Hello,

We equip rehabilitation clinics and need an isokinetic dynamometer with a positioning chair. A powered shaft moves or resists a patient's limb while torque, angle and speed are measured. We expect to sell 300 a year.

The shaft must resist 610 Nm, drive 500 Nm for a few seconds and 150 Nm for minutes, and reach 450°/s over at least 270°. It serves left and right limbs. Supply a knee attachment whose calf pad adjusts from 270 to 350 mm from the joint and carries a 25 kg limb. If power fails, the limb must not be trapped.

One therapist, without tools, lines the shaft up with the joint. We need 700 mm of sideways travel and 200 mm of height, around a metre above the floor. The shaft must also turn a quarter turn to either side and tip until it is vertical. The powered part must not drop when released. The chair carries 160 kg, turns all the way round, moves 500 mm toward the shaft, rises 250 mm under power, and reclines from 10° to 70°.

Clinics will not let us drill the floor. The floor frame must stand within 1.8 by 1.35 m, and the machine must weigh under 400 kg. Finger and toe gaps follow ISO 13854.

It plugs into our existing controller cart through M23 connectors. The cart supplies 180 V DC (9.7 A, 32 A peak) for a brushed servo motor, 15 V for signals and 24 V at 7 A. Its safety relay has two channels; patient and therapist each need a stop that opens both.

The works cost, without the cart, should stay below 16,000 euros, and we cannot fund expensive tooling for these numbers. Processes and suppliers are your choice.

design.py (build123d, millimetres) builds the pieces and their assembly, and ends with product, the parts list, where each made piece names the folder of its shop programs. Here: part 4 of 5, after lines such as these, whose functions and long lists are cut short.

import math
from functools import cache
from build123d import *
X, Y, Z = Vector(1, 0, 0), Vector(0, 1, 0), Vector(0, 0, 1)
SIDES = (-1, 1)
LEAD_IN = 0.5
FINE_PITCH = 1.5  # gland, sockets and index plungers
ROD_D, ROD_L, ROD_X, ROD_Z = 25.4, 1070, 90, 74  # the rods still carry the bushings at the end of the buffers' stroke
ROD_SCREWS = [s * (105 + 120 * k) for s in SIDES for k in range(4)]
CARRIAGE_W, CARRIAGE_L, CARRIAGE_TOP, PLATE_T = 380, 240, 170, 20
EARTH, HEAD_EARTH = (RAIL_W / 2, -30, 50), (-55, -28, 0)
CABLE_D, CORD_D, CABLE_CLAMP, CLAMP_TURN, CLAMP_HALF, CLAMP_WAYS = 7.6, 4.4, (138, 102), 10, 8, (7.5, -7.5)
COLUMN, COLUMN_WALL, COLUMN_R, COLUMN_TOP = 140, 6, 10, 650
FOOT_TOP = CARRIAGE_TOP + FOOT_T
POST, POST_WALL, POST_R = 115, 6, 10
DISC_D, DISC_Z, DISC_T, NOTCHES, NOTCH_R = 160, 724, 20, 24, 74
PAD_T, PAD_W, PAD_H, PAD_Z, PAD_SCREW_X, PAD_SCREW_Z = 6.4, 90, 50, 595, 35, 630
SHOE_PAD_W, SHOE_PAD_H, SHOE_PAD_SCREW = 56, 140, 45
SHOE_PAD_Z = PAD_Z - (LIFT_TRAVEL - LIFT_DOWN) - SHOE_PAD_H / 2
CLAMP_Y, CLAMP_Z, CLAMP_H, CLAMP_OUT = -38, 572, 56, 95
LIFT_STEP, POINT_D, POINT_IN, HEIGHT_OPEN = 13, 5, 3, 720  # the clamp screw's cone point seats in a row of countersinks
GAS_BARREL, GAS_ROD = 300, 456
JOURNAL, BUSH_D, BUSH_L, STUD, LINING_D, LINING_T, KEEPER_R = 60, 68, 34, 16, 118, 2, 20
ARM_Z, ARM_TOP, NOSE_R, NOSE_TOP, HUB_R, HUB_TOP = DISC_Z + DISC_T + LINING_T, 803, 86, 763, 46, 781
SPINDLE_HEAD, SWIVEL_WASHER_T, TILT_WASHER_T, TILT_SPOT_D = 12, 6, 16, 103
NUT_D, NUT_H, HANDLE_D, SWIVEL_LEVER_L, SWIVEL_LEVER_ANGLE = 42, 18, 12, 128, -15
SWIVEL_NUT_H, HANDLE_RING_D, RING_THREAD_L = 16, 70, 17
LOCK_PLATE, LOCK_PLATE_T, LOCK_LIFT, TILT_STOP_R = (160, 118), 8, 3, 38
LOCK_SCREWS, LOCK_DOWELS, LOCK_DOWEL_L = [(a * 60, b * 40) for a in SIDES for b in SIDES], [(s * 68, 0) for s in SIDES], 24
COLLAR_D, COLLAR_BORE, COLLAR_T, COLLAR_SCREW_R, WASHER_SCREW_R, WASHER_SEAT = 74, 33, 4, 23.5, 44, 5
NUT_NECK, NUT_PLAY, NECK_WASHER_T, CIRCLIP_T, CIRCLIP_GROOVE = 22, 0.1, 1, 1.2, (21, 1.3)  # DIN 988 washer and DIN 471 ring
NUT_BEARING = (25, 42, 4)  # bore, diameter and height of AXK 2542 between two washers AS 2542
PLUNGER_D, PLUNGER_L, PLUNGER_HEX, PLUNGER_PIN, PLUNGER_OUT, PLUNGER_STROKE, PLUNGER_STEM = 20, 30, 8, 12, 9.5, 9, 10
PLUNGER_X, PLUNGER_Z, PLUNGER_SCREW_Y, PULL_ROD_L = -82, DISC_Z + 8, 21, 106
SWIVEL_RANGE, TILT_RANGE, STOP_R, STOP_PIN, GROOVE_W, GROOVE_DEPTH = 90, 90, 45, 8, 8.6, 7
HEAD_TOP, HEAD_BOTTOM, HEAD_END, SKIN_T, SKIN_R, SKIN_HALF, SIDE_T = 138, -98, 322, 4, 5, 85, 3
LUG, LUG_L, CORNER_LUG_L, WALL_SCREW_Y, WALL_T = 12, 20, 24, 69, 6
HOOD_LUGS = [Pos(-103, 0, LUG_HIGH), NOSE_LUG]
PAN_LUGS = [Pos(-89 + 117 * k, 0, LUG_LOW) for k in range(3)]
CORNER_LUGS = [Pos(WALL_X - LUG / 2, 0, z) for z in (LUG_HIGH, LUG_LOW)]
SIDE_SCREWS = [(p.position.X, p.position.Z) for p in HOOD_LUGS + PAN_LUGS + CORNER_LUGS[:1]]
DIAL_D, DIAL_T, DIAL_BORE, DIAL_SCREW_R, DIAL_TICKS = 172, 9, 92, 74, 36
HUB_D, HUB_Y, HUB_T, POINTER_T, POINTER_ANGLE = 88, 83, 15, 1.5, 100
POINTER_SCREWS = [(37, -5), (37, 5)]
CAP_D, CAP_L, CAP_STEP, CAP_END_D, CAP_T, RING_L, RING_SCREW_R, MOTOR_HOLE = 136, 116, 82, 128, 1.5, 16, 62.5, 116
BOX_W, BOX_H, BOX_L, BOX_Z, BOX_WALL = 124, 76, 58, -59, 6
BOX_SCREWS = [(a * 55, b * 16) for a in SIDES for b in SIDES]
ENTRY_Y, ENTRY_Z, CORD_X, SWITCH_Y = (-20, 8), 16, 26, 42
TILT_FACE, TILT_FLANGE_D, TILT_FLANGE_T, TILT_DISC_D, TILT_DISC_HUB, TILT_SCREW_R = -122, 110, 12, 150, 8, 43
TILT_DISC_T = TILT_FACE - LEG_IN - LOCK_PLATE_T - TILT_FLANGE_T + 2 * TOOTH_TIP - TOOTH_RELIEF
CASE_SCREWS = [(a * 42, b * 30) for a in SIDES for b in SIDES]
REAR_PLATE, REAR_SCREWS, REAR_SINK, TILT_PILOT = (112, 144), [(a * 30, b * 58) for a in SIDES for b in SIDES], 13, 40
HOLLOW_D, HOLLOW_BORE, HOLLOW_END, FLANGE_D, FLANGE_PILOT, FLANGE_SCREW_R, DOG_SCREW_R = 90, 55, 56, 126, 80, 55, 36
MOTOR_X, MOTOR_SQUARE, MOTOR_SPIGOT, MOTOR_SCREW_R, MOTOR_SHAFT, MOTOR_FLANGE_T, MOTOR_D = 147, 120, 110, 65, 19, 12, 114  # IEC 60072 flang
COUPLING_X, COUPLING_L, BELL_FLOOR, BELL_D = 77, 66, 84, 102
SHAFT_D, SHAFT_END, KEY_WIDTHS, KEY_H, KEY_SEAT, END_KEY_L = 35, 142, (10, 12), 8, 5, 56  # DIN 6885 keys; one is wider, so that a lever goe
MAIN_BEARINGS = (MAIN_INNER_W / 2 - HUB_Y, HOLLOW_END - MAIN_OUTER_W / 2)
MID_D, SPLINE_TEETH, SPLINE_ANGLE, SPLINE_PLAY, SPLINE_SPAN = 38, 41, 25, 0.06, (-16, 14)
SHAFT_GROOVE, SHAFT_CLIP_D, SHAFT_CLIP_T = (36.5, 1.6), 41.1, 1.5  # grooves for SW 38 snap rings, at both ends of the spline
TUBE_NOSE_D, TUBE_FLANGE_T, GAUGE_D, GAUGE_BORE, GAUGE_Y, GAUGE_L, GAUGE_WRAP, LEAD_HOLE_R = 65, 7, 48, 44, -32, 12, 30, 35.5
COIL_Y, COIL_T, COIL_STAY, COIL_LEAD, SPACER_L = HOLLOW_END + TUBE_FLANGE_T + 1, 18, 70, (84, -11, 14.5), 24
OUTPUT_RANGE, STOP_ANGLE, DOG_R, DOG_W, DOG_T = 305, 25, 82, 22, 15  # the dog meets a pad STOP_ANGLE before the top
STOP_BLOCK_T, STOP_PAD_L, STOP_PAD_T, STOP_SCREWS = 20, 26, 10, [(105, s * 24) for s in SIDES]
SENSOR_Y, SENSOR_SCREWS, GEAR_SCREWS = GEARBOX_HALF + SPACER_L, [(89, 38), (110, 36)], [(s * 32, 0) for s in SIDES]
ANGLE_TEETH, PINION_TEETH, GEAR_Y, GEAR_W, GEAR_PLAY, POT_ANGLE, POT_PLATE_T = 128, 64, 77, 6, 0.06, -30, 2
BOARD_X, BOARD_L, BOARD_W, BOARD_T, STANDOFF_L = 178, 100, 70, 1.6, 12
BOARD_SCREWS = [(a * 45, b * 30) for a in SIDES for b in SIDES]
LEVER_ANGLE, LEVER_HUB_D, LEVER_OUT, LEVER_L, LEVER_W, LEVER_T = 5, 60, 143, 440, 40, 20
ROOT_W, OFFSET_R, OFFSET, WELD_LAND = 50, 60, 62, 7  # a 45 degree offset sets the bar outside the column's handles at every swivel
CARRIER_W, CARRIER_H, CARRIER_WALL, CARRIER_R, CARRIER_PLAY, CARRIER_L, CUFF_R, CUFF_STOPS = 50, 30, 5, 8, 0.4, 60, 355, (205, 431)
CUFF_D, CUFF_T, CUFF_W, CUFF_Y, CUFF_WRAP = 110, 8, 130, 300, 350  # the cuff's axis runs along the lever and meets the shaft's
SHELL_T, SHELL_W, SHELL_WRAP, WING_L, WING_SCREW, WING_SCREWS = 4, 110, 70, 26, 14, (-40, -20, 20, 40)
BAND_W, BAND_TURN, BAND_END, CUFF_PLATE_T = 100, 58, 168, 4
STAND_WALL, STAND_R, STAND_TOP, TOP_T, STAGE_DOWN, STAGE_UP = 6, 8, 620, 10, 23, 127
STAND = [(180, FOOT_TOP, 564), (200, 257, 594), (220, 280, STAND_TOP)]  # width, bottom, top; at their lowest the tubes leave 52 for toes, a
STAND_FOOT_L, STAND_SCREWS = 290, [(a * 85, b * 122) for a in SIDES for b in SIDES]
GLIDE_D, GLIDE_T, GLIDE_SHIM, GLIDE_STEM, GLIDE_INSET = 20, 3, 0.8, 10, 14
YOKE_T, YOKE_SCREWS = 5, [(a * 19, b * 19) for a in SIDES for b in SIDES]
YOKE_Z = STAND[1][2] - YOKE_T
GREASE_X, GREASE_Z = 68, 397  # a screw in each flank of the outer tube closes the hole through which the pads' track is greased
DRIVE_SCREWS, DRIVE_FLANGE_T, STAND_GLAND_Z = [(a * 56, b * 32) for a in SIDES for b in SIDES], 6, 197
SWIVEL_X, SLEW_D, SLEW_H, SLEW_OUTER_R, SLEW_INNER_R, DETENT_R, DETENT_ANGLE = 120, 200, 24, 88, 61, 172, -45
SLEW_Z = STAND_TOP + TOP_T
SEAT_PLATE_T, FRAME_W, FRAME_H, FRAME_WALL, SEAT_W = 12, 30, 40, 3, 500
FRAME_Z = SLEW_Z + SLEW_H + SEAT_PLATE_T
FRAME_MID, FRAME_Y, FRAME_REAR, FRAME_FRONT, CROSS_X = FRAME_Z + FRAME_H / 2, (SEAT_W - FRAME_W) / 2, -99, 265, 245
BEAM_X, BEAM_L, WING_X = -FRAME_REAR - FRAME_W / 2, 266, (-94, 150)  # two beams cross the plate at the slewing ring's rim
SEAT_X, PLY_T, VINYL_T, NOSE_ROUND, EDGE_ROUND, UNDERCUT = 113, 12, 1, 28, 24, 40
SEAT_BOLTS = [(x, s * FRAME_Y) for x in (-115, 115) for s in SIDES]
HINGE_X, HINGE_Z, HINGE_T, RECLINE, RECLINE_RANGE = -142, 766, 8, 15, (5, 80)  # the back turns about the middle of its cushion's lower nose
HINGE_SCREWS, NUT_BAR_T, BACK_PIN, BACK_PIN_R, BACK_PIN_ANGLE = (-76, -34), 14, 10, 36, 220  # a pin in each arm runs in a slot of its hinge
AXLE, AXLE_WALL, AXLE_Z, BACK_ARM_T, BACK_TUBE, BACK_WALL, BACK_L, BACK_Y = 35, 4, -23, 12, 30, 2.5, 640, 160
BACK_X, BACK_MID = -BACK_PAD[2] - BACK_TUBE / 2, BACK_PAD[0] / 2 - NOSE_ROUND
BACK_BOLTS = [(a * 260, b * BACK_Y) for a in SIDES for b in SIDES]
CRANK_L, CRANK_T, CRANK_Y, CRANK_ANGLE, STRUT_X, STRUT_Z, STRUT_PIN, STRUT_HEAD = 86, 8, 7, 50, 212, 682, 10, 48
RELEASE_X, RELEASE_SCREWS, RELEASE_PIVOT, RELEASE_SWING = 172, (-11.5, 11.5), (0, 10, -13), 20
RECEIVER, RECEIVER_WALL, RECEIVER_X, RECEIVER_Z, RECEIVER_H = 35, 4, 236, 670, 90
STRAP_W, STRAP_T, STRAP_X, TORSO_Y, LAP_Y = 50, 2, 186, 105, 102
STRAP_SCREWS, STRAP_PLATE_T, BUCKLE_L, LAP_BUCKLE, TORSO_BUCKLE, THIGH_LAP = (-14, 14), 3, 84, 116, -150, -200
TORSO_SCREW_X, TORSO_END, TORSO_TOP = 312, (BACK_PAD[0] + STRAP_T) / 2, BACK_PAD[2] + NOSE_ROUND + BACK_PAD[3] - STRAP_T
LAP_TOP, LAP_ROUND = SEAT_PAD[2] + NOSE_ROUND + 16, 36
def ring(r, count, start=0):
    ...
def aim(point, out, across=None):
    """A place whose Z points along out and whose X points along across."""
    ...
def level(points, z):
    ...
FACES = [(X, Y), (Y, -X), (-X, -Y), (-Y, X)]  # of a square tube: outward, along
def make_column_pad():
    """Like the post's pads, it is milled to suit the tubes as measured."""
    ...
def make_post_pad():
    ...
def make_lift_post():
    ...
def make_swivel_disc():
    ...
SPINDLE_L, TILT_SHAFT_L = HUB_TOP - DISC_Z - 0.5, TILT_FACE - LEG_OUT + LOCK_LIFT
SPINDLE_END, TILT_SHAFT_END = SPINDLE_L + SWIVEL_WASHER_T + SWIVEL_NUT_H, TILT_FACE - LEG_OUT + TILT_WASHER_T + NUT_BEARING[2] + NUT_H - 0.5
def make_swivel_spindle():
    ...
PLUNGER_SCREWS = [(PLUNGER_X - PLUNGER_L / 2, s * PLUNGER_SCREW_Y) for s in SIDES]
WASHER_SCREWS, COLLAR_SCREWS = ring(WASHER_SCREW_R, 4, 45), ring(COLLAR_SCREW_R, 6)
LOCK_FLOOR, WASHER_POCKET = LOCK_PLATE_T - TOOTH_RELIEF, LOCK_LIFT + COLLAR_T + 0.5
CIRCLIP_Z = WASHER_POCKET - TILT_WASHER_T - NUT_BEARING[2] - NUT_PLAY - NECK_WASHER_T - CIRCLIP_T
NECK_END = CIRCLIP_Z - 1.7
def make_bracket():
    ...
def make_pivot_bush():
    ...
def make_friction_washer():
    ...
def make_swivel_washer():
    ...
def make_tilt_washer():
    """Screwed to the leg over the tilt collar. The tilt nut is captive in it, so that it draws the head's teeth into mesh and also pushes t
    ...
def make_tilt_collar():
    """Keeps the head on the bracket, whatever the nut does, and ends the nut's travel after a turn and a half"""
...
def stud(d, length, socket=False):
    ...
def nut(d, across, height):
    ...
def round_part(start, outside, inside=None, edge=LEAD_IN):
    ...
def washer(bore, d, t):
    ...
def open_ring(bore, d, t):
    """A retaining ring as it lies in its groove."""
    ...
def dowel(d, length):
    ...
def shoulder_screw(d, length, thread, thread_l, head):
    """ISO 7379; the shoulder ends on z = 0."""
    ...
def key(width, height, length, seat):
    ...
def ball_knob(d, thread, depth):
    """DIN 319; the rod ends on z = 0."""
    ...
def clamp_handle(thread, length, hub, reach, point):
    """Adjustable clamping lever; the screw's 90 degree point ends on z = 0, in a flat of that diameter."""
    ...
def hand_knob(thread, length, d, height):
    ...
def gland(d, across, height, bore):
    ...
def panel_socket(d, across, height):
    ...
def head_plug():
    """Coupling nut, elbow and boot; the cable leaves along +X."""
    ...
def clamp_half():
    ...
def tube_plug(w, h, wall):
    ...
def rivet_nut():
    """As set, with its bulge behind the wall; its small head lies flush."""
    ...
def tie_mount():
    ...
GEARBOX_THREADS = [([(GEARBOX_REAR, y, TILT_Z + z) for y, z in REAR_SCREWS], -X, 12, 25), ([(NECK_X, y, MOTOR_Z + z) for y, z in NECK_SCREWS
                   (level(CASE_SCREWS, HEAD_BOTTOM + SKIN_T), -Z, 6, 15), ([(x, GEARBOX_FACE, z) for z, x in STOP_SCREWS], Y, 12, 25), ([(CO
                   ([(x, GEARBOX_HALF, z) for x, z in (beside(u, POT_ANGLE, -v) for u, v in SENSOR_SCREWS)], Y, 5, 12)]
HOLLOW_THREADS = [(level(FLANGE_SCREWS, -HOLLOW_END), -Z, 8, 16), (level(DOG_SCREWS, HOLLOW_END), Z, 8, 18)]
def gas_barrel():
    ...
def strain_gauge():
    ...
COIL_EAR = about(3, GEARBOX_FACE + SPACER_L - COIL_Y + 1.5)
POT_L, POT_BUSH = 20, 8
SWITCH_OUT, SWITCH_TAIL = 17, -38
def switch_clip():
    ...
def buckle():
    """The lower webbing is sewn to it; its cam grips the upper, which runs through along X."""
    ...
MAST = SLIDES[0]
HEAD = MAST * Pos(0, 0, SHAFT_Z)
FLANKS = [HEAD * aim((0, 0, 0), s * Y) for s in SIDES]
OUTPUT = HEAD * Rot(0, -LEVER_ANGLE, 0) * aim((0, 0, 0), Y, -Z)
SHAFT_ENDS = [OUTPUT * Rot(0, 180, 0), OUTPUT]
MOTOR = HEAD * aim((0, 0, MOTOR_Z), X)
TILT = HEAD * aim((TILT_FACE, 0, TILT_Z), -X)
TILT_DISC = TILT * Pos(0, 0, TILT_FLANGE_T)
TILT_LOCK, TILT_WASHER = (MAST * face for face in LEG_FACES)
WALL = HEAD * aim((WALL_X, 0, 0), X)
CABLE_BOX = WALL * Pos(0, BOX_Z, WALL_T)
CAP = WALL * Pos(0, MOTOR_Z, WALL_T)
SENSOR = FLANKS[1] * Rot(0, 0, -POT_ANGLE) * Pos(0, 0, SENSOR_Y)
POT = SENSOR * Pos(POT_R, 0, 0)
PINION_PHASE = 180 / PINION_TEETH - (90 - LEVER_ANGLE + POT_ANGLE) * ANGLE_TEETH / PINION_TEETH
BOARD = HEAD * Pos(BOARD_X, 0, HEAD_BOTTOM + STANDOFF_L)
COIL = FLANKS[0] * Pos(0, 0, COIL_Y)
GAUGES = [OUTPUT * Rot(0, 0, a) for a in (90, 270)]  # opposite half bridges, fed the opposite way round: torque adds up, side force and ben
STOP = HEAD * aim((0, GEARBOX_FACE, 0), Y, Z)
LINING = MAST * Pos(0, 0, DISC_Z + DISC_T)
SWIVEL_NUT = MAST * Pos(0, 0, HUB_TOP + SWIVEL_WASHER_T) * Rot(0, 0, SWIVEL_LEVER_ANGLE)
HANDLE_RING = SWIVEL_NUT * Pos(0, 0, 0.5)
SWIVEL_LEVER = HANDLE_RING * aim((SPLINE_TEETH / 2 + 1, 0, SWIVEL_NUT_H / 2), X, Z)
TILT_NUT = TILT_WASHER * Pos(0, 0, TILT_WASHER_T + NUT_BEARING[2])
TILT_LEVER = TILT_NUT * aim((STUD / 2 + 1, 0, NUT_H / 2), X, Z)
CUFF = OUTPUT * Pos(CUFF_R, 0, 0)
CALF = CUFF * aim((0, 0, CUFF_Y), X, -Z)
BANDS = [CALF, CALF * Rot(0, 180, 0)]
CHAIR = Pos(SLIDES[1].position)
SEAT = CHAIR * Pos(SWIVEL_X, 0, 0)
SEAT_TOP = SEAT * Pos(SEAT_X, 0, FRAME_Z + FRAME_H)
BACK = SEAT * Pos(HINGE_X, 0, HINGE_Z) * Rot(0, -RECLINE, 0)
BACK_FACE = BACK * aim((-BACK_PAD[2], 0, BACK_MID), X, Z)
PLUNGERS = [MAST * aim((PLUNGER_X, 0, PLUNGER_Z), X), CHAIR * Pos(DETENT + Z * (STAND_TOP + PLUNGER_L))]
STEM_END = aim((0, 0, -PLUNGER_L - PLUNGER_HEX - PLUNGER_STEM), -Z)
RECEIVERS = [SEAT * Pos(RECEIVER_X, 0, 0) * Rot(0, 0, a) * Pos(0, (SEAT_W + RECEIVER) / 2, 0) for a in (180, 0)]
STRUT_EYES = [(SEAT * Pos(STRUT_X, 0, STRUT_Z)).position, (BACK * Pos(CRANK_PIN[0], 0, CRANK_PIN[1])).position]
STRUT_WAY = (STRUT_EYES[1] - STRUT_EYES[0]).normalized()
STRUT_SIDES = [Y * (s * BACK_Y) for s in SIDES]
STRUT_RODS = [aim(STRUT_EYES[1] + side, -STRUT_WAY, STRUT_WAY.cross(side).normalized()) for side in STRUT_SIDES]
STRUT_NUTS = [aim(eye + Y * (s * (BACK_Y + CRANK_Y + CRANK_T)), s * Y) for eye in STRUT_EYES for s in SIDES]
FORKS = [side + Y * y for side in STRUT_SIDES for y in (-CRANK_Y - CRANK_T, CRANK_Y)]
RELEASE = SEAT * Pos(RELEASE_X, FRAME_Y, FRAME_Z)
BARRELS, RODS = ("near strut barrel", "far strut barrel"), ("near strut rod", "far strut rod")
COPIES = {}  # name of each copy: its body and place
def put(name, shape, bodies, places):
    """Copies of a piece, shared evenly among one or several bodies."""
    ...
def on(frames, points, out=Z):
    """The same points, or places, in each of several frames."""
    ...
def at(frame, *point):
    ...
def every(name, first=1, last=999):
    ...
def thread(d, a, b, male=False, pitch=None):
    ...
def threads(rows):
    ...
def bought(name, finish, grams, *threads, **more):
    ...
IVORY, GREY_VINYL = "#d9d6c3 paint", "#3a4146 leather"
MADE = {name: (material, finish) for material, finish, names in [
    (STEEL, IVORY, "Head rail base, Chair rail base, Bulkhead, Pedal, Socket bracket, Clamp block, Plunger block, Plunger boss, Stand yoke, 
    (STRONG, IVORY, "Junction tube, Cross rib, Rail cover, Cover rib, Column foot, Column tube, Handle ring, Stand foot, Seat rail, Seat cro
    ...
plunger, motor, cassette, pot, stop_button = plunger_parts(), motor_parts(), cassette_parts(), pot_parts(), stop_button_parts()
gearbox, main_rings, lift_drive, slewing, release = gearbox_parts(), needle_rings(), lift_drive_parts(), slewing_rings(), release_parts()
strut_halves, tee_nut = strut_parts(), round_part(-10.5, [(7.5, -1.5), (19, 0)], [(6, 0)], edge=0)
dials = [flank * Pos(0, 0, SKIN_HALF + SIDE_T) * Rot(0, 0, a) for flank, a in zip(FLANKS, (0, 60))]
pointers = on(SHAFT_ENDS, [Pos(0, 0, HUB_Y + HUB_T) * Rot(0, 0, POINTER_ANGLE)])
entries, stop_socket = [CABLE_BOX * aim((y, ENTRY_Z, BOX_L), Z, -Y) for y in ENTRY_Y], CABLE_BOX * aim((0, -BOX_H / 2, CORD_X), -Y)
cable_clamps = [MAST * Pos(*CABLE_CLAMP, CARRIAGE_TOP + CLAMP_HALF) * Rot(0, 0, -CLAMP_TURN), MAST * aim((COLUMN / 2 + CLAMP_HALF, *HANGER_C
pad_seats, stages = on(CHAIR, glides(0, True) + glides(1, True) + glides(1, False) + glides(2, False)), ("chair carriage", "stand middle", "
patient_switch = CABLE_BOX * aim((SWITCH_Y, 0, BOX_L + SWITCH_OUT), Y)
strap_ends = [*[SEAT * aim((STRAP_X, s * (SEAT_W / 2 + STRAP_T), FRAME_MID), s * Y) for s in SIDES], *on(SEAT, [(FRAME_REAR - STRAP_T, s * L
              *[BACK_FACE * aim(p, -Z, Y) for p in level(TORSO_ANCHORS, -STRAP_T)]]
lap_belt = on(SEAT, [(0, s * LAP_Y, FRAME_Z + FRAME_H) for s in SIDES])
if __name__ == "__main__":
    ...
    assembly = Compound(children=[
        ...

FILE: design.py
        *put("Height handle", clamp_handle(12, 45, 24, 108, POINT_D), "height handle", MAST * aim((POINT_IN - POST / 2, CLAMP_Y, CLAMP_Z), -X)),  # Height handle
        *put("Column pad", make_column_pad(), "column", [MAST * aim(out * (COLUMN / 2 - COLUMN_WALL) + Z * PAD_Z, out, along) for out, along in FACES]),  # Column pad
        *put("Column pad screw", sunk_screw(5, 12), "column", [MAST * aim(out * (COLUMN / 2) + along * (s * PAD_SCREW_X) + Z * PAD_SCREW_Z, out) for out, along in FACES for s in SIDES]),  # Column pad screw
        *put("Gas spring rod", round_part(-22, [(8, 0), (14, 6), (10, GAS_ROD)]), "column", MAST * Pos(0, 0, FOOT_TOP)),  # Gas spring rod
        *put("Gas spring nut", nut(8, 13, 6.8), "column", MAST * aim((0, 0, CARRIAGE_TOP), -Z)),  # Gas spring nut
        *put("Gas spring barrel", gas_barrel(), "post", MAST * Pos(0, 0, DISC_Z - SPINDLE_HEAD)),  # Gas spring barrel
        *put("Lift post", make_lift_post(), "post", MAST),  # Lift post
        *put("Post pad", make_post_pad(), "post", [MAST * aim(out * (POST / 2) + Z * SHOE_PAD_Z, out, along) for out, along in FACES]),  # Post pad
        *put("Post pad screw", sunk_screw(5, 12), "post", [MAST * aim(out * (POST / 2 + PAD_T - 1) + Z * (SHOE_PAD_Z + s * SHOE_PAD_SCREW), out) for out, _ in FACES for s in SIDES]),  # Post pad screw
        *put("Swivel disc", make_swivel_disc(), "post", MAST * Pos(0, 0, DISC_Z)),  # Swivel disc
        *put("Swivel spindle", make_swivel_spindle(), "post", MAST * Pos(0, 0, DISC_Z)),  # Swivel spindle
        *put("Swivel washer", make_swivel_washer(), "post", MAST * Pos(0, 0, HUB_TOP)),  # Swivel washer

        # Bracket and clamps
        *put("Bracket", make_bracket(), "bracket", MAST),  # Bracket
        *put("Pivot bush", make_pivot_bush(), "bracket", [MAST * aim((0, 0, HUB_TOP - LEAD_IN), -Z), TILT_LOCK * aim((0, 0, -LEAD_IN), -Z)]),  # Pivot bush
        *put("Friction washer", make_friction_washer(), "post", LINING),  # Friction washer
        *put("Stop pin", dowel(STOP_PIN, 24), ("post", "head"), [LINING * Pos(STOP_R, 0, -16), TILT_LOCK * Pos(TILT_STOP_R, 0, 0.5)]),  # Stop pin
        *put("Keeper pin", dowel(6, 16), "post", MAST * Pos(KEEPER_R, 0, DISC_Z + SPINDLE_L - 12)),  # Keeper pin
        *put("Clamp nut", make_clamp_nut(), "swivel handle", SWIVEL_NUT),  # Clamp nut
        *put("Handle ring", make_handle_ring(), "swivel handle", HANDLE_RING),  # Handle ring
        *put("Nut bearing", washer(*NUT_BEARING), "tilt handle", TILT_WASHER * Pos(0, 0, TILT_WASHER_T)),  # Nut bearing
        *put("Tilt nut", make_tilt_nut(), "tilt handle", TILT_NUT),  # Tilt nut
        *put("Neck washer", washer(NUT_NECK + 0.1, 30, NECK_WASHER_T), "tilt handle", TILT_NUT * Pos(0, 0, CIRCLIP_Z + CIRCLIP_T)),  # Neck washer
        *put("Neck circlip", open_ring(CIRCLIP_GROOVE[0], 26.6, CIRCLIP_T), "tilt handle", TILT_NUT * Pos(0, 0, CIRCLIP_Z)),  # Neck circlip
        *put("Swivel lever", make_swivel_lever(), "swivel handle", SWIVEL_LEVER),  # Swivel lever
        *put("Tilt lever", make_tilt_lever(), "tilt handle", TILT_LEVER),  # Tilt lever
        *put("Lever ball", ball_knob(32, HANDLE_D, 14), ("swivel handle", "tilt handle"), [SWIVEL_LEVER * Pos(0, 0, SWIVEL_LEVER_L), TILT_LEVER * TILT_LEVER_END]),  # Lever ball
        *put("Plunger block", make_plunger_block(), "bracket", MAST),  # Plunger block
        *put("Plunger screw", button_screw(10, 50), "bracket", on(MAST, level(PLUNGER_SCREWS, PLUNGER_BLOCK_Z), -Z)),  # Plunger screw
        *put("Plunger body", plunger[0], ("bracket", "stand top"), PLUNGERS),  # Plunger body
        *put("Plunger pin", plunger[1], ("swivel index", "seat index"), PLUNGERS),  # Plunger pin
        *put("Pull rod", make_pull_rod(), "swivel index", PLUNGERS[0] * STEM_END * Pos(0, 0, -8)),  # Pull rod
        *put("Pull rod stud", stud(6, 16), "swivel index", PLUNGERS[0] * STEM_END * Pos(0, 0, PULL_ROD_L)),  # Pull rod stud
        *put("Index ball", ball_knob(25, 6, 8), ("swivel index", "seat index"), [PLUNGERS[0] * STEM_END * Pos(0, 0, PULL_ROD_L), PLUNGERS[1] * STEM_END]),  # Index ball
        *put("Tilt shaft", make_tilt_shaft(), "head", TILT),  # Tilt shaft
        *put("Tilt screw", cap_screw(10, 40), "head", on(TILT_DISC, level(ring(TILT_SCREW_R, 6), TILT_DISC_T - 10))),  # Tilt screw
        *put("Tilt disc", make_tilt_disc(), "head", TILT_DISC),  # Tilt disc
        *put("Tilt collar", make_tilt_collar(), "head", TILT * Pos(0, 0, TILT_SHAFT_L)),  # Tilt collar
        *put("Collar screw", sunk_screw(4, 12), "head", on(TILT, level(COLLAR_SCREWS, TILT_SHAFT_L + COLLAR_T))),  # Collar screw
        *put("Tilt washer", make_tilt_washer(), "bracket", TILT_WASHER),  # Tilt washer
        *put("Tilt washer screw", cap_screw(5, 16), "bracket", on(TILT_WASHER, level(WASHER_SCREWS, WASHER_SEAT))),  # Tilt washer screw
        *put("Lock plate", make_lock_plate(), "bracket", TILT_LOCK),  # Lock plate
        *put("Lock plate dowel", dowel(10, LOCK_DOWEL_L), "bracket", on(TILT_LOCK, level(LOCK_DOWELS, LOCK_FLOOR + 1 - LOCK_DOWEL_L))),  # Lock plate dowel
        *put("Lock plate screw", button_screw(8, 20), "bracket", on(TILT_LOCK, level(LOCK_SCREWS, LOCK_FLOOR))),  # Lock plate screw

        # Gearbox and motor
        *put("Gearbox", gearbox[0], "head", HEAD),  # Gearbox
        *put("Gearbox output", gearbox[1], "output", OUTPUT),  # Gearbox output
        *put("Gearbox input", gearbox[2], "rotor", MOTOR),  # Gearbox input
        *put("Gearbox mount", make_gearbox_mount(), "head", TILT),  # Gearbox mount
        *put("Gearbox screw", cap_screw(12, 40), "head", on(TILT, level(REAR_SCREWS, -REAR_SINK))),  # Gearbox screw
        *put("Coupling", round_part(0, [(42, 20), (52, COUPLING_L - 16), (42, COUPLING_L)], [(MOTOR_SHAFT, COUPLING_L)]), "rotor", MOTOR * Pos(0, 0, COUPLING_X)),  # Coupling
        *put("Motor adapter", make_motor_adapter(), "head", MOTOR),  # Motor adapter
        *put("Adapter screw", cap_screw(8, 25), "head", on(MOTOR, level(NECK_SCREWS, BELL_FLOOR))),  # Adapter screw
        *put("Servo stator", motor[0], "head", MOTOR * Pos(0, 0, MOTOR_X)),  # Servo stator
        *put("Servo rotor", motor[1], "rotor", MOTOR * Pos(0, 0, MOTOR_X)),  # Servo rotor
        *put("Motor screw", cap_screw(8, 25), "head", on(MOTOR, level(ring(MOTOR_SCREW_R, 4, 45), MOTOR_X + MOTOR_FLANGE_T))),  # Motor screw

        # Sensing shaft and hard stop
        *put("Output shaft", make_output_shaft(), "output", OUTPUT),  # Output shaft
        *put("Shaft circlip", open_ring(SHAFT_GROOVE[0], SHAFT_CLIP_D, SHAFT_CLIP_T), "output", [OUTPUT * aim((0, 0, end), s * Z) for s, end in zip(SIDES, SPLINE_SPAN)]),  # Shaft circlip
        *put("Main bearing inner", main_rings[0], "output", on(OUTPUT, [(0, 0, y) for y in MAIN_BEARINGS])),  # Main bearing inner
        *put("Main bearing outer", main_rings[1], "output", on(OUTPUT, [(0, 0, y) for y in MAIN_BEARINGS])),  # Main bearing outer
        *put("End key", key(KEY_WIDTHS[0], KEY_H, END_KEY_L, KEY_SEAT), "output", on(OUTPUT, end_keys(-1))),  # End key
        *put("Wide key", key(KEY_WIDTHS[1], KEY_H, END_KEY_L, KEY_SEAT), "output", on(OUTPUT, end_keys(1))),  # Wide key
        *put("Torque tube", make_torque_tube(), "output", OUTPUT),  # Torque tube
        *put("Tube screw", cap_screw(8, 20), "output", on(OUTPUT, level(FLANGE_SCREWS, -HOLLOW_END - TUBE_FLANGE_T), -Z)),  # Tube screw
        *put("Strain gauge", strain_gauge(), "output", on(GAUGES, [Rot(0, 0, -GAUGE_WRAP / 2) * Pos(0, 0, GAUGE_Y - GAUGE_L / 2)])),  # Strain gauge
        *put("Lead coil case", cassette[0], "head", COIL),  # Lead coil case
        *put("Lead coil hub", cassette[1], "output", COIL),  # Lead coil hub
        *put("Lead coil screw", button_screw(5, 35), "head", COIL * Pos(COIL_STAY, 0, COIL_EAR[1])),  # Lead coil screw
        *put("Stop dog", make_stop_dog(), "output", OUTPUT * Pos(0, 0, HOLLOW_END)),  # Stop dog
        *put("Dog screw", sunk_screw(8, 30), "output", on(OUTPUT, level(DOG_SCREWS, HOLLOW_END + DOG_T))),  # Dog screw
        *put("Stop block", make_stop_block(), "head", STOP),  # Stop block
        *put("Stop block screw", cap_screw(12, 40), "head", on(STOP, level(STOP_SCREWS, STOP_BLOCK_T))),  # Stop block screw
        *put("Stop pad", make_stop_pad(), "head", [STOP * Rot(0, 0, s * STOP_ANGLE) * aim((DOG_R - STOP_PAD_L / 2, -s * (DOG_W / 2 + STOP_PAD_T), STOP_BLOCK_T / 2), s * Y) for s in SIDES]),  # Stop pad

        # Sensors and board
        *put("Gear spacer", make_gear_spacer(), "output", OUTPUT),  # Gear spacer
        *put("Angle gear", make_angle_gear(), "output", OUTPUT * Pos(0, 0, GEAR_Y)),  # Angle gear
        *put("Angle gear screw", button_screw(4, 12), "output", on(OUTPUT, level(GEAR_SCREWS, GEAR_Y), -Z)),  # Angle gear screw
        *put("Spacer", washer(5.3, 10, SPACER_L), "head", on(SENSOR, level(SENSOR_SCREWS, -SPACER_L)) + on(COIL, [(COIL_STAY, 0, COIL_EAR[0] - SPACER_L)])),  # Spacer
        *put("Sensor plate", make_sensor_plate(), "head", SENSOR),  # Sensor plate
        *put("Sensor plate screw", button_screw(5, 35), "head", on(SENSOR, level(SENSOR_SCREWS, POT_PLATE_T))),  # Sensor plate screw
        *put("Potentiometer", pot[0], "head", POT),  # Potentiometer
        *put("Potentiometer shaft", pot[1], "angle sensor", POT),  # Potentiometer shaft
        *put("Potentiometer nut", nut(10, 16, 5), "head", POT * Pos(0, 0, POT_PLATE_T)),  # Potentiometer nut
        *put("Angle pinion", make_angle_pinion(), "angle sensor", POT * Pos(0, 0, GEAR_Y - SENSOR_Y) * Rot(0, 0, PINION_PHASE)),  # Angle pinion
        *put("Amplifier board", make_amplifier_board(), "head", BOARD),  # Amplifier board
        *put("Standoff", washer(3, 4.2, STANDOFF_L), "head", on(BOARD, level(BOARD_SCREWS, -STANDOFF_L))),  # Standoff
        *put("Board screw", button_screw(3, 8), "head", on(BOARD, level(BOARD_SCREWS, BOARD_T))),  # Board screw

        # Skin of the head
        *put("Hood", make_hood(), "head", HEAD),  # Hood
        *put("Pan", make_pan(), "head", HEAD),  # Pan
        *put("Pan screw", button_screw(6, 16), "head", on(HEAD, level(CASE_SCREWS, HEAD_BOTTOM), -Z)),  # Pan screw
        *put("Cover lug", make_cover_lug(), "head", [HEAD * lug * aim((0, s * SKIN_HALF, 0), s * Y) for lug in HOOD_LUGS + PAN_LUGS for s in SIDES]),  # Cover lug
        *put("Corner lug", make_corner_lug(), "head", [HEAD * lug * aim((0, s * SKIN_HALF, 0), s * Y) for lug in CORNER_LUGS for s in SIDES]),  # Corner lug
        *put("End wall", make_end_wall(), "head", WALL),  # End wall
        *put("End wall screw", sunk_screw(5, 16), "head", on(WALL, level(WALL_SCREWS, WALL_T))),  # End wall screw
        *put("Head earth washer", washer(4.3, 8, 0.5), "head", WALL * aim(HEAD_EARTH, -Z)),  # Head earth washer
        *put("Head earth screw", button_screw(4, 6), "head", WALL * aim(HEAD_EARTH, -Z) * Pos(0, 0, 0.5)),  # Head earth screw
        *put("Near cover", make_near_cover(), "head", FLANKS[0] * Pos(0, 0, SKIN_HALF)),  # Near cover
        *put("Far cover", make_far_cover(), "head", FLANKS[1] * Pos(0, 0, SKIN_HALF)),  # Far cover
        *put("Side screw", button_screw(5, 12), "head", [HEAD * aim((x, s * (SKIN_HALF + SIDE_T), z), s * Y) for s in SIDES for x, z in SIDE_SCREWS]),  # Side screw
        *put("Dial", make_dial(), "head", dials),  # Dial
        *put("Dial screw", button_screw(3, 8), "head", on(dials, level(ring(DIAL_SCREW_R, 3, 30), -SIDE_T), -Z)),  # Dial screw
        *put("Dial hub", make_dial_hub(), "output", on(SHAFT_ENDS, [(0, 0, HUB_Y)])),  # Dial hub
        *put("Hub set screw", stud(6, 16, True), "output", on(SHAFT_ENDS, [(0, -SHAFT_D / 2 - 16, HUB_Y + HUB_T / 2)], -Y)),  # Hub set screw
        *put("Pointer", make_pointer(), "output", pointers),  # Pointer
        *put("Pointer screw", button_screw(3, 8), "output", on(pointers, level(POINTER_SCREWS, POINTER_T))),  # Pointer screw
        *put("Cap ring", make_cap_ring(), "head", CAP),  # Cap ring
        *put("Cap ring screw", cap_screw(4, 16), "head", on(WALL, level(RING_SCREWS, 0), -Z)),  # Cap ring screw
        *put("Motor cap", make_motor_cap(), "head", CAP),  # Motor cap
        *put("Motor cap screw", button_screw(3, 8), "head", [CAP * aim(w * (CAP_D / 2) + Z * (RING_L / 2), w) for w in CAP_WAYS]),  # Motor cap screw
        *put("Cable box", make_cable_box(), "head", CABLE_BOX),  # Cable box
        *put("Cable box screw", cap_screw(4, 16), "head", on(CABLE_BOX, level(BOX_SCREWS, -WALL_T), -Z)),  # Cable box screw
        *put("Large gland", gland(16, 19, 25, CABLE_D), "chair carriage", CHAIR * aim((0, STAND[0][0] / 2, STAND_GLAND_Z), Y)),  # Large gland
        *put("Head socket", panel_socket(16, 19, 16), "head", entries),  # Head socket
        *put("Head plug", head_plug(), "head", entries),  # Head plug
        *put("Cable clamp", clamp_half(), "column", [frame * Rot(turn, 0, 0) for turn in (180, 0) for frame in cable_clamps]),  # Cable clamp
        *put("Cable clamp screw", cap_screw(5, 25), "column", on(cable_clamps, [(0, 0, CLAMP_HALF)])),  # Cable clamp screw
        *put("Stop socket", panel_socket(12, 15, 13), "head", stop_socket),  # Stop socket
        *put("Tie mount", tie_mount(), "head", [HEAD * aim((MOTOR_X - 8, MOTOR_SQUARE / 2, 40), Y, -Z), HEAD * aim((272, -22, HEAD_BOTTOM + SKIN_T), Z, -X)]),  # Tie mount
        *put("Stop button", stop_button[0], "head", HEAD * Pos(*STOP_BUTTON, HEAD_TOP)),  # Stop button
        *put("Stop mushroom", stop_button[2], "head", HEAD * Pos(*STOP_BUTTON, HEAD_TOP)),  # Stop mushroom
        *put("Stop contact", stop_button[1], "head", HEAD * Pos(*STOP_BUTTON, HEAD_TOP)),  # Stop contact
        *put("Switch clip", switch_clip(), "head", CABLE_BOX * Pos(SWITCH_Y, 0, BOX_L)),  # Switch clip
        *put("Switch clip screw", button_screw(3, 8), "head", on(CABLE_BOX, level(CLIP_SCREWS, BOX_L + 2))),  # Switch clip screw
        *put("Patient switch", round_part(SWITCH_TAIL, [(10, -28), (22, 4), (26, 22), (14, 28)], edge=1), "head", patient_switch),  # Patient switch

        # Knee lever
        *put("Lever hub", make_lever_hub(), "output", OUTPUT),  # Lever hub
        *put("Lever root", make_lever_root(), "output", OUTPUT),  # Lever root
        *put("Lever offset", make_lever_offset(), "output", OUTPUT * Pos(OFFSET_R + (OFFSET + OFFSET_FOOT) / 2, 0, LEVER_OUT + OFFSET / 2) * Rot(0, -45, 0)),  # Lever offset
        *put("Lever bar", make_lever_bar(), "output", OUTPUT * Pos(0, 0, LEVER_MID)),  # Lever bar
        *put("Lever knob", hand_knob(10, 16, 42, 5), "output", OUTPUT * Pos(0, 0, LEVER_OUT)),  # Lever knob
        *put("Cuff stop screw", cap_screw(6, 10), "output", on(OUTPUT, [(CUFF_STOPS[0], LEVER_W / 2, LEVER_MID)], Y)),  # Cuff stop screw
        *put("Cuff thumb screw", round_part(-10, [(6, 0), (12, 10), (24, 15)]), "output", on(OUTPUT, [(CUFF_STOPS[1], LEVER_W / 2, LEVER_MID)], Y)),  # Cuff thumb screw
        *put("Cuff carrier", make_cuff_carrier(), "cuff", CUFF * Pos(0, 0, LEVER_MID)),  # Cuff carrier
        *put("Carrier boss", make_carrier_boss(), "cuff", CUFF * aim((0, CARRIER_W / 2, LEVER_MID), Y)),  # Carrier boss
        *put("Cuff knob", hand_knob(8, 16, 36, 14), "cuff knob", CUFF * aim((0, LEVER_W / 2 + 16, LEVER_MID), Y)),  # Cuff knob
        *put("Cuff bar", make_cuff_bar(), "cuff", CUFF),  # Cuff bar
        *put("Cuff shell", make_cuff_shell(), "cuff", CALF),  # Cuff shell
        *put("Cuff", make_cuff(), "cuff", CALF * Pos(0, 0, -CUFF_W / 2) * Rot(0, 0, -90 - CUFF_WRAP / 2)),  # Cuff
        *put("Cuff strap", make_cuff_strap(), "cuff", BANDS[0]),  # Cuff strap
        *put("Cuff hook strap", make_cuff_hook_strap(), "cuff", BANDS[1]),  # Cuff hook strap
        *put("Cuff plate", make_cuff_plate(), "cuff", on(BANDS, [WING_FACE])),  # Cuff plate
        *put("Cuff screw", button_screw(5, 10), "cuff", on(BANDS, [WING_FACE * Pos(x, 0, CUFF_PLATE_T) for x in WING_SCREWS])),  # Cuff screw

        # Chair stand
        *put("Stand foot", make_stand_foot(), "chair carriage", CHAIR),  # Stand foot
        *put("Stand screw", sunk_screw(12, 30), "chair carriage", on(CHAIR, level(STAND_SCREWS, FOOT_TOP))),  # Stand screw
        *put("Inner stand tube", make_inner_stand_tube(), "chair carriage", CHAIR),  # Inner stand tube
        *put("Middle stand tube", make_middle_stand_tube(), "stand middle", CHAIR),  # Middle stand tube
        *put("Stand yoke", make_stand_yoke(), "stand middle", CHAIR),  # Stand yoke
        *put("Yoke screw", sunk_screw(5, 12), "stand middle", on(CHAIR, level(YOKE_SCREWS, YOKE_Z + YOKE_T))),  # Yoke screw
        *put("Outer stand tube", make_outer_stand_tube(), "stand top", CHAIR),  # Outer stand tube

        *put("Pad shim", washer(GLIDE_STEM + 0.3, GLIDE_D, GLIDE_SHIM), stages, pad_seats),  # Pad shim
        *put("Guide pad", make_guide_pad(), stages, on(pad_seats, [(0, 0, GLIDE_SHIM)])),  # Guide pad
        *put("Stand prow", make_stand_prow(), "stand top", CHAIR),  # Stand prow
        *put("Grease screw", button_screw(6, 6), "stand top", [CHAIR * aim((GREASE_X, s * STAND[2][0] / 2, GREASE_Z), s * Y) for s in SIDES]),  # Grease screw
        *put("Stand top", make_stand_top(), "stand top", CHAIR),  # Stand top
        *put("Plunger boss", make_plunger_boss(), "stand top", CHAIR * Pos(DETENT + Z * SLEW_Z)),  # Plunger boss
        *put("Lift drive", lift_drive[0], "chair carriage", CHAIR),  # Lift drive
        *put("Lift drive sleeve", lift_drive[1], "stand middle", CHAIR),  # Lift drive sleeve
        *put("Lift drive ram", lift_drive[2], "stand top", CHAIR),  # Lift drive ram
        *put("Lift drive screw", cap_screw(6, 16), "chair carriage", on(CHAIR, level(DRIVE_SCREWS, FOOT_TOP + DRIVE_FLANGE_T))),  # Lift drive screw
        *put("Ram screw", cap_screw(10, 30), "stand top", CHAIR * Pos(0, 0, SLEW_Z)),  # Ram screw
        *put("Slewing outer ring", slewing[0], "stand top", SEAT * Pos(0, 0, SLEW_Z)),  # Slewing outer ring
        *put("Outer ring screw", cap_screw(8, 20), "stand top", on(CHAIR, level(SLEW_SCREWS, SLEW_Z + SLEW_H - 12))),  # Outer ring screw

        # Seat and back
        *put("Slewing inner ring", slewing[1], "seat", SEAT * Pos(0, 0, SLEW_Z)),  # Slewing inner ring
        *put("Inner ring screw", cap_screw(8, 25), "seat", on(SEAT, level(ring(SLEW_INNER_R, 6, 30), FRAME_Z))),  # Inner ring screw
        *put("Seat plate", make_seat_plate(), "seat", SEAT * Pos(0, 0, FRAME_Z)),  # Seat plate
        *put("Seat rail", make_seat_rail(), "seat", on(SEAT, [(0, s * FRAME_Y, FRAME_MID) for s in SIDES])),  # Seat rail
        *put("Seat rail plug", tube_plug(FRAME_W, FRAME_H, FRAME_WALL), "seat", [SEAT * aim((x, s * FRAME_Y, FRAME_MID), out) for s in SIDES for x, out in ((FRAME_REAR, -X), (FRAME_FRONT, X))]),  # Seat rail plug
        *put("Seat beam plug", tube_plug(FRAME_W, FRAME_H, FRAME_WALL), "seat", [SEAT * aim((a * BEAM_X, b * BEAM_L / 2, FRAME_MID), b * Y, X) for a in SIDES for b in SIDES]),  # Seat beam plug
        *put("Seat cross tube", make_seat_cross_tube(), "seat", SEAT * Pos(CROSS_X, 0, FRAME_MID)),  # Seat cross tube
        *put("Seat beam", make_seat_beam(), "seat", on(SEAT, [(s * BEAM_X, 0, FRAME_MID) for s in SIDES])),  # Seat beam
        *put("Strut lug", make_strut_lug(), "seat", on(SEAT, FORKS)),  # Strut lug
        *put("Receiver", make_receiver(), "seat", RECEIVERS),  # Receiver
        *put("Receiver boss", make_receiver_boss(), "seat", on(RECEIVERS, [(0, RECEIVER / 2, FRAME_MID)], Y)),  # Receiver boss
        *put("Receiver handle", clamp_handle(8, 20, 18, 72, 6), "seat", [r * aim((0, RECEIVER / 2 - 12, FRAME_MID), Y, -s * X) for s, r in zip(SIDES, RECEIVERS)]),  # Receiver handle
        *put("Hinge plate", make_hinge_plate(), "seat", on(SEAT, [(0, s * (SEAT_W + HINGE_T) / 2, 0) for s in SIDES])),  # Hinge plate
        *put("Hinge plate screw", cap_screw(12, 25), "seat", [SEAT * aim((x, s * (SEAT_W / 2 + HINGE_T), FRAME_MID), s * Y) for s in SIDES for x in HINGE_SCREWS]),  # Hinge plate screw
        *put("Nut bar", make_nut_bar(), "seat", on(SEAT, [(0, s * (SEAT_W / 2 - FRAME_WALL - NUT_BAR_T / 2), FRAME_MID) for s in SIDES])),  # Nut bar
        *put("Seat board", make_seat_board(), "seat", SEAT_TOP * Pos(0, 0, VINYL_T)),  # Seat board
        *put("Seat foam", make_seat_foam(), "seat", SEAT_TOP),  # Seat foam
        *put("Seat cover", make_seat_cover(), "seat", SEAT_TOP),  # Seat cover
        *put("Seat underside", make_seat_underside(), "seat", SEAT_TOP),  # Seat underside
        *put("Seat tee nut", tee_nut, "seat", on(SEAT_TOP, level(SEAT_BOLTS, VINYL_T + PLY_T))),  # Seat tee nut
        *put("Seat screw", cap_screw(6, 12), "seat", on(SEAT_TOP, level(SEAT_BOLTS, -FRAME_WALL), -Z)),  # Seat screw
        *put("Rivet nut", rivet_nut(), "seat", on(strap_ends[:4], [(x, 0, -STRAP_T) for x in STRAP_SCREWS])),  # Rivet nut
        *put("Pelvic buckle strap", make_pelvic_buckle_strap(), "seat", lap_belt[0]),  # Pelvic buckle strap
        *put("Pelvic strap", make_pelvic_strap(), "seat", lap_belt[1]),  # Pelvic strap
        *put("Thigh hook strap", make_thigh_hook_strap(), "seat", SEAT * Pos(STRAP_X, 0, FRAME_Z + FRAME_H)),  # Thigh hook strap
        *put("Thigh strap", make_thigh_strap(), "seat", SEAT * Pos(STRAP_X, 0, FRAME_Z + FRAME_H)),  # Thigh strap
        *put("Back axle", make_back_axle(), "back", BACK * Pos(BACK_X, 0, AXLE_Z)),  # Back axle
        *put("Back arm", make_back_arm(), "back", on(BACK, [(0, s * (BACK_W - BACK_ARM_T) / 2, 0) for s in SIDES])),  # Back arm
        *put("Hinge screw", shoulder_screw(12, 10, 10, 16, 18), "back", [BACK * aim((0, s * BACK_W / 2, 0), s * Y) for s in SIDES]),  # Hinge screw
        *put("Back stop pin", dowel(BACK_PIN, 20), "back", [BACK * aim((BACK_STOP[0], s * (BACK_W / 2 - BACK_ARM_T), BACK_STOP[1]), s * Y) for s in SIDES]),  # Back stop pin
        *put("Back rail", make_back_rail(), "back", on(BACK, [(BACK_X, s * BACK_Y, 0) for s in SIDES])),  # Back rail
        *put("Back rail plug", tube_plug(BACK_TUBE, BACK_TUBE, BACK_WALL), "back", on(BACK, [(BACK_X, s * BACK_Y, BACK_L) for s in SIDES])),  # Back rail plug
        *put("Back crank", make_back_crank(), "back", on(BACK, FORKS)),  # Back crank
        *put("Back board", make_back_board(), "back", BACK_FACE * Pos(0, 0, VINYL_T)),  # Back board
        *put("Back foam", make_back_foam(), "back", BACK_FACE),  # Back foam
        *put("Back cover", make_back_cover(), "back", BACK_FACE),  # Back cover
        *put("Back underside", make_back_underside(), "back", BACK_FACE),  # Back underside
        *put("Back tee nut", tee_nut, "back", on(BACK_FACE, level(BACK_BOLTS + TORSO_BOLTS, VINYL_T + PLY_T))),  # Back tee nut
        *put("Back screw", cap_screw(6, 12), "back", on(BACK_FACE, level(BACK_BOLTS, -BACK_WALL), -Z)),  # Back screw
        *put("Torso buckle strap", make_torso_buckle_strap(), "back", on(BACK_FACE, [(0, s * TORSO_Y, 0) for s in SIDES])),  # Torso buckle strap
        *put("Torso strap", make_torso_strap(), "back", on(BACK_FACE, [(0, s * TORSO_Y, 0) for s in SIDES])),  # Torso strap
        *put("Strap plate", make_strap_plate(), ("seat", "back"), strap_ends),  # Strap plate
        *put("Strap screw", button_screw(6, 16), ("seat", "back"), on(strap_ends, [(x, 0, STRAP_PLATE_T) for x in STRAP_SCREWS])),  # Strap screw
        *put("Buckle", buckle(), ("seat", "back", "back"), [lap_belt[0] * Pos(LAP_BUCKLE, 0, LAP_TOP + STRAP_T / 2)] + on(BACK_FACE, [(TORSO_BUCKLE, s * TORSO_Y, TORSO_TOP + STRAP_T / 2) for s in SIDES])),  # Buckle
        *put("Strut barrel", strut_halves[0], BARRELS, [aim(STRUT_EYES[0] + side, STRUT_WAY, Y.cross(STRUT_WAY)) for side in STRUT_SIDES]),  # Strut barrel
        *put("Strut rod", strut_halves[1], RODS, STRUT_RODS),  # Strut rod
        *put("Strut screw", shoulder_screw(STRUT_PIN, 2 * (CRANK_Y + CRANK_T), 8, 13, 16), ("seat", "back"), on(STRUT_NUTS, [(0, 0, 0)], -Z)),  # Strut screw
        *put("Strut nut", nut(8, 13, 6.8), ("seat", "back"), STRUT_NUTS),  # Strut nut
        *put("Release housing", release[0], "seat", RELEASE),  # Release housing
        *put("Release paddle", release[1], "back release", RELEASE),  # Release paddle
        *put("Release screw", button_screw(4, 8), "seat", on(RELEASE, [(x, 0, -4) for x in RELEASE_SCREWS], -Z)),  # Release screw
    ])

    standard = {name: {"bought": size} for size, names in {
        "ISO4762 M12x40": "Gearbox screw, Stop block screw", "ISO4762 M10x30": "Junction screw, End screw, Ram screw", "ISO4762 M10x40": "Tilt screw", "ISO4762 M12x25": "Hinge plate screw",
        "ISO4762 M8x20": "Outer ring screw, Tube screw", "ISO4762 M8x25": "Adapter screw, Motor screw, Inner ring screw",
        "ISO4762 M6x10": "Cuff stop screw", "ISO4762 M6x16": "Mount screw, Spring screw, Spring post screw, Lift drive screw",
        "ISO4762 M6x25": "Hanger screw", "ISO4762 M6x12": "Seat screw, Back screw", "ISO4762 M6x55": "Rod screw, Cheek screw",
        "ISO4762 M5x25": "Segment screw, Cable clamp screw", "ISO4762 M5x20": "Block screw", "ISO4762 M4x8": "Connector screw", "ISO4762 M4x16": "Cap ring screw, Cable box screw",
        "ISO7380 M10x30": "Corner screw", "ISO7380 M8x20": "Lock plate screw", "ISO7380 M10x50": "Plunger screw", "ISO7380 M6x16": "Pan screw, Strap screw", "ISO7380 M5x10": "Socket bracket screw, Earth screw, Cuff screw",
        "ISO7380 M5x35": "Sensor plate screw, Lead coil screw", "ISO7380 M4x12": "Angle gear screw", "ISO7380 M4x8": "Release screw", "ISO10642 M8x30": "Dog screw",
        "ISO7380 M5x12": "Rail cover screw, Side screw", "ISO7380 M4x6": "Head earth screw", "ISO7380 M3x8": "Board screw, Dial screw, Pointer screw, Motor cap screw, Switch clip screw",
        "ISO10642 M12x30": "Column screw, Stand screw", "ISO10642 M5x10": "Rack screw", "ISO10642 M5x12": "Column pad screw, Post pad screw, Yoke screw", "ISO10642 M5x16": "End wall screw",
        "ISO4026 M10x16": "Thrust screw", "ISO4026 M6x16": "Hub set screw", "ROD M8x30": "Stop post stud", "ROD M6x16": "Pull rod stud", "STANDOFF M3x12": "Standoff",
        "ISO4032 M12": "Foot nut", "ISO4032 M8": "Gas spring nut, Strut nut", "ISO4035 M10x0.75": "Potentiometer nut",
        "ISO2338 8x40": "Pedal pin", "ISO4762 M5x16": "Tilt washer screw", "ISO10642 M4x12": "Collar screw", "ISO7380 M6x6": "Grease screw",
    }.items() for name in names.split(", ")}
    for name in ("Column screw", "Corner screw", "Column pad screw", "Stand screw", "Rail cover screw", "Motor cap screw", "Tilt washer screw", "Grease screw"):
        standard[name]["finish"] = "zinc steel"

    servo = "DC servo motor 180 V 1.5 kW, 3000 rpm, 4.8 Nm rated, 16 Nm peak, with tachometer and thermostat"
    reducer = "helical-bevel servo gearbox 40:1 with hollow flange shaft and shouldered bearing seat, 400 Nm rated, 650 Nm peak, 1000 Nm emergency stop, 6 arcmin, sealed and lubricated for life in any position"
    gas_spring, strut = "low-progression gas spring 10/28, 700 N extended, 820 N compressed, stroke 260", "rigid-locking gas strut 10/28, 300 N, to lock 13.4 kN (maker to confirm), stroke 106, with eyes 10 x 12 and Bowden release head"
    index, spindle = "spring index plunger M20x1.5, pin 12", "two-stage telescopic lead screw actuator 24 V 4 kN, 10 mm/s, stroke 300, self-locking, with limit switches"
    coil, wiper, slew = "clock spring cassette, 4-way flat cable, 2 turns, with leads", "precision potentiometer 10k, 3 turns", "four-point slewing ring bearing 96 x 200 x 24"
    main, paddle, stop = "needle roller bearing NA 4907 2RS", "twin Bowden release lever with return spring", "emergency stop button 22 mm, latching"
    stem = -PLUNGER_L - PLUNGER_HEX
    units = {
        "Levelling foot": bought("levelling foot M12, pad 50", "black plastic", 90, thread(12, 13, 45, True)),
        "Buffer": bought("rubber buffer 30 x 40 with M8 stud", "black rubber", 45, thread(8, 0, -14, True)),
        **{name: bought(f"hardened dowel ISO 8734 {size}", "steel", grams) for name, size, grams in (
            ("Keeper pin", "6 x 16", 3.5), ("Stop pin", "8 x 24", 9), ("Lock plate dowel", "10 x 24", 15), ("Back stop pin", "10 x 20", 12))},
        "Base connector": bought("angled M23 through-connector with flange", "nickel", 110),
        "Large gland": bought("cable gland M16x1.5 for 5 to 10 mm, drawn tightened", "black plastic", 8, thread(16, 0, -8, True, FINE_PITCH)),
        "Stop socket": bought("M12 panel socket, 4 pins, with M12x1.5 body", "nickel", 12, thread(12, 0, -8, True, FINE_PITCH)),
        "Head socket": bought("M17 panel socket with M16x1.5 body, power or signal insert", "nickel", 22, thread(16, 0, -8, True, FINE_PITCH), thread(16, 4, 16, True, 1)),
        "Head plug": bought("M17 angled cable plug, power or signal insert", "black plastic", 55, thread(16, 3.5, 16.5, False, 1)),
        "Cable clamp": bought("half shell of a twin cable clamp, 8 mm", "black plastic", 3),
        "Earth washer": bought("serrated lock washer DIN 6798 M5", "zinc steel", 0.3), "Head earth washer": bought("serrated lock washer DIN 6798 M4", "zinc steel", 0.2),
        **dict.fromkeys(("Seat rail plug", "Seat beam plug"), bought("ribbed tube plug 30 x 40", "#d9d6c3 plastic", 6, material="LDPE")),
        "Back rail plug": bought("ribbed tube plug 30 x 30", "#d9d6c3 plastic", 4, material="LDPE"),
        "Tie mount": bought("self-adhesive cable tie mount 13 x 13", "white plastic", 0.5),
        "Spacer": bought("round spacer 10 x 5.3 x 24", "aluminium", 4),
        "Thrust washer": bought("hardened washer DIN 6340 10.5 x 28 x 4", "blackened steel", 16),
        "Pad shim": bought("shim washer 10.3 x 20, picked from 0.1 to 1.5 thick", "steel", 1.4),
        "Guide rod": bought("hardened and ground linear shaft 25.4 h6 x 1070, pre-drilled with eight radial M6", "steel", 4230, *threads([([(0, y, -ROD_D / 2) for y in ROD_SCREWS], -Z, 6, 11)]), material="hardened shaft steel"),
        "Pillow block": bought("open linear ball bushing pillow block, 1 inch, double-track and self-aligning, 6.6 kN", "black anodised aluminium", 430),
        "Height handle": bought("adjustable clamping lever M12 x 45 with hardened cone point", "black paint", 200, thread(12, 0, 45, True)),
        "Receiver handle": bought("adjustable clamping lever M8 x 20", "black paint", 78, thread(8, 0, 20, True)),
        "Gas spring rod": bought(gas_spring, "chrome", 260, thread(8, 0, -22, True)),
        "Gas spring barrel": bought(gas_spring, "black paint", 450, thread(8, 0, 10, True)),
        "Lever ball": bought("ball knob 32 with M12 thread", "black plastic", 22, thread(HANDLE_D, 0, -14)),
        "Index ball": bought("ball knob DIN 319 25 M6", "black plastic", 11, thread(6, 0, -8)),
        "Plunger body": bought(index, "blackened steel", 70, thread(PLUNGER_D, 0, -PLUNGER_L, True, FINE_PITCH)),
        "Plunger pin": bought(index, "steel", 32, thread(6, stem, stem - PLUNGER_STEM, True)),
        "Nut bearing": bought("needle thrust bearing AXK 2542 with two washers AS 2542", "steel", 21),
        "Neck washer": bought("shim ring DIN 988 22 x 30 x 1", "steel", 2.5), "Neck circlip": bought("circlip DIN 471 22 x 1.2", "blackened steel", 1.5, material="spring steel"),
        "Shaft circlip": bought("snap ring SW 38, flat wire 2.3 x 1.5", "steel", 3.1, material="spring steel"),
        "Main bearing inner": bought(main, "steel", 65), "Main bearing outer": bought(main, "steel", 115),
        "Gearbox": bought(reducer, "dark grey paint", 11500, *threads(GEARBOX_THREADS)), "Gearbox output": bought(reducer, "steel", 5000, *threads(HOLLOW_THREADS)), "Gearbox input": bought(reducer, "steel", 500),
        "Coupling": bought("backlash-free elastomer safety coupling with clamp hubs 19/19, slips at 20 Nm", "aluminium", 380),
        "End key": bought("parallel key DIN 6885 A 10 x 8 x 56", "steel", 34),
        "Wide key": bought("parallel key DIN 6885 A 12 x 8 x 56", "steel", 40),
        "Strain gauge": bought("encapsulated foil strain gauge, 45 degree half bridge 350 ohm", "#d9821e plastic", 0.1),
        "Lead coil case": bought(coil, "black plastic", 70), "Lead coil hub": bought(coil, "white plastic", 25),
        "Servo stator": bought(servo, "black paint", 10500), "Servo rotor": bought(servo, "steel", 4500),
        "Potentiometer": bought(wiper, "#27509b plastic", 16, thread(10, 0, POT_BUSH, True, 0.75)), "Potentiometer shaft": bought(wiper, "steel", 5),
        "Stop button": bought(stop, "aluminium", 25, thread(22, 0, -14, True, FINE_PITCH)), "Stop mushroom": bought(stop, "#d2201a plastic", 12),
        "Stop contact": bought("contact block with mounting nut, 2 NC 6 A", "black plastic", 25, thread(22, -SKIN_T, -16, False, FINE_PITCH)),
        "Patient switch": bought("hand stop switch, 2 NC 1 A", IVORY, 35),
        "Switch clip": bought("spring tool clip 22", IVORY, 6),
        "Lever knob": bought("flat fluted thumb screw M10 x 16", "blackened steel", 58, thread(10, 0, -16, True)),
        "Cuff thumb screw": bought("knurled thumb screw DIN 464 M6 x 10", "blackened steel", 28, thread(6, 0, -10, True)),
        "Cuff knob": bought("fluted knob M8 x 16", "black plastic", 25, thread(8, 0, -16, True)),
        "Lift drive": bought(spindle, "black paint", 3000), "Lift drive sleeve": bought(spindle, "aluminium", 700, *[thread(5, (x, y, YOKE_Z), (x, y, YOKE_Z - 8)) for x, y in YOKE_SCREWS]),
        "Lift drive ram": bought(spindle, "chrome", 700, thread(10, STAND_TOP, STAND_TOP - 24)),
        "Slewing outer ring": bought(slew, "steel", 2100),
        "Slewing inner ring": bought(slew, "steel", 1600, *[thread(8, (x, y, SLEW_H), (x, y, 3)) for x, y in ring(SLEW_INNER_R, 6, 30)]),
        "Rivet nut": bought("steel rivet nut M6 with flush head", "zinc steel", 4, thread(6, 0, -13), set=True),
        "Seat tee nut": bought("pronged tee nut M6", "zinc steel", 4, thread(6, 0, -10.5)),
        "Back tee nut": bought("pronged tee nut M6", "zinc steel", 4, thread(6, 0, -10.5)),
        "Hinge screw": bought("shoulder screw ISO 7379 12 x 10 M10", "blackened steel", 33, thread(10, 0, -16, True)),
        "Strut screw": bought("shoulder screw ISO 7379 10 x 30 M8", "blackened steel", 33, thread(8, 0, -13, True)),
        "Buckle": bought("cam buckle, clamp for 50 mm webbing", "chrome", 110),
        "Strut barrel": bought(strut, "black paint", 400), "Strut rod": bought(strut, "chrome", 150),
        "Release housing": bought(paddle, "black plastic", 20), "Release paddle": bought(paddle, "black plastic", 18),
    }
    pieces = {name: {"folder": name.lower().replace(" ", "_"), "material": material, "finish": finish} for name, (material, finish) in MADE.items()} | standard | units
    pieces["Swivel spindle"]["threads"] = [thread(STUD, SPINDLE_L + 4, SPINDLE_END, True)]
    pieces["Tilt shaft"]["threads"] = [thread(STUD, TILT_SHAFT_L + 4, TILT_SHAFT_END, True)]
    pieces["Clamp nut"]["threads"] = [thread(STUD, 0, SWIVEL_NUT_H)]
    pieces["Handle ring"]["threads"] = [thread(HANDLE_D, (HANDLE_RING_D / 2, 0, SWIVEL_NUT_H / 2), (SPLINE_TEETH / 2, 0, SWIVEL_NUT_H / 2))]
    pieces["Tilt nut"]["threads"] = [thread(STUD, NECK_END, NUT_H), thread(HANDLE_D, (NUT_D / 2, 0, NUT_H / 2), (STUD / 2, 0, NUT_H / 2))]
    pieces["Pull rod"]["threads"] = [thread(6, 0, 10), thread(6, PULL_ROD_L, PULL_ROD_L - 10)]
    pieces["Swivel lever"]["threads"] = [thread(HANDLE_D, 0, RING_THREAD_L, True), thread(HANDLE_D, SWIVEL_LEVER_L, SWIVEL_LEVER_L - 14, True)]
    pieces["Tilt lever"]["threads"] = [thread(HANDLE_D, 0, 14, True), thread(HANDLE_D, tuple(at(TILT_LEVER_END)), tuple(at(TILT_LEVER_END, 0, 0, -14)), True)]

    bodies = {}
    for copy, (body, _) in COPIES.items():
        bodies.setdefault(body, []).append(copy)

    def joined(how, first, second):
        """Each copy of the second kind with its share of the first."""
        first, second = (c if isinstance(c, list) else every(c) for c in (first, second))
        return [[first[k * len(first) // len(second)], c, how] for k, c in enumerate(second)]

    # Steel is MIG welded, aluminium TIG welded. Thread locker goes on every screw in the head and on the slides, on the thrust screws, the shoulder screws and their nuts, and the clamp levers.
    welds = [("Head rail base", every("Bulkhead", 1, 2) + every("Cross rib", 1, 2)), ("Chair rail base", every("Bulkhead", 3) + every("Cross rib", 3)),
             ("Chair rail base", "Junction tube"), ("Chair rail base", "Outrigger"), ("Rail cover", "Cover rib"),
             ("Rack lever-1", every("Lever boss", 1, 4)), ("Rack lever-2", every("Lever boss", 5)), ("Pedal lever", "Pedal"), ("Column foot", "Column tube"), ("Column tube", "Clamp block"), ("Lift post", "Swivel disc"),
             ("Hood", every("Cover lug", 1, 4) + every("Corner lug", 1, 2)), ("Pan", every("Cover lug", 5) + every("Corner lug", 3)),
             ("Lever hub", "Lever root"), ("Lever root", "Lever offset"), ("Lever offset", "Lever bar"), ("Cuff carrier", "Carrier boss"), ("Cuff carrier", "Cuff bar"), ("Cuff bar", "Cuff shell"),
             ("Stand top", "Plunger boss"), ("Receiver", "Receiver boss"), ("Stand foot", "Inner stand tube"), ("Middle stand tube", "Stand yoke"), ("Outer stand tube", "Stand top"),
             ("Outer stand tube", "Stand prow"), ("Stand top", "Stand prow"), ("Seat plate", "Seat rail"), ("Seat cross tube", "Seat rail"), ("Seat cross tube", "Strut lug"),
             ("Seat plate", "Seat beam"), ("Seat rail", "Receiver"), ("Back axle", "Back arm"), ("Back axle", "Back rail"), ("Back axle", "Back crank")]
    presses = [("Pedal bracket", "Pedal pin"), ("Swivel disc", "Swivel spindle"), ("Bracket", "Pivot bush"), ("Bracket", "Lock plate dowel"), ("Swivel spindle", "Keeper pin"),
               (["Swivel disc-1", "Tilt disc-1"], "Stop pin"), ("Back arm", "Back stop pin"),
               ("Output shaft", "Main bearing inner"), (["Torque tube-1", "Gearbox output-1"], "Main bearing outer"), ("Pan", "Standoff"), ("Seat rail", "Seat rail plug"), ("Seat beam", "Seat beam plug"), ("Back rail", "Back rail plug"),
               (["Inner stand tube-1", "Middle stand tube-1", "Middle stand tube-1", "Outer stand tube-1"], "Guide pad"), ("Seat board", "Seat tee nut"), ("Back board", "Back tee nut")]
    glues = [(["Rail cover-1", "Rail cover-2", "Rail cover-2"], "Scale strip"), ("Swivel disc", "Friction washer"), ("Torque tube", "Strain gauge"), ("Cuff shell", "Cuff"),
             (["Motor adapter-1", "Pan-1"], "Tie mount"), ("Potentiometer shaft", "Angle pinion"), ("Torque tube", "Lead coil hub"),
             ("Stop block", "Stop pad"), ("Torque tube", "Output shaft"),  # retaining compound fills the spline's play
             *[(f"{pad} {a}", f"{pad} {b}") for pad in ("Seat", "Back") for a, b in (("board", "foam"), ("board", "underside"), ("foam", "cover"))]]  # the vinyl is also stapled to the board
    seams = [("Seat cover", "Seat underside"), ("Back cover", "Back underside")]
    clamps = [("Switch clip", "Patient switch"), ("Coupling", "Servo rotor"), ("Coupling", "Gearbox input"), ("Torso strap", every("Buckle", 2)),
              (["Pelvic buckle strap-1", "Torso buckle strap-1", "Torso buckle strap-2"], "Buckle")]  # the short half is sewn round the buckle's bar
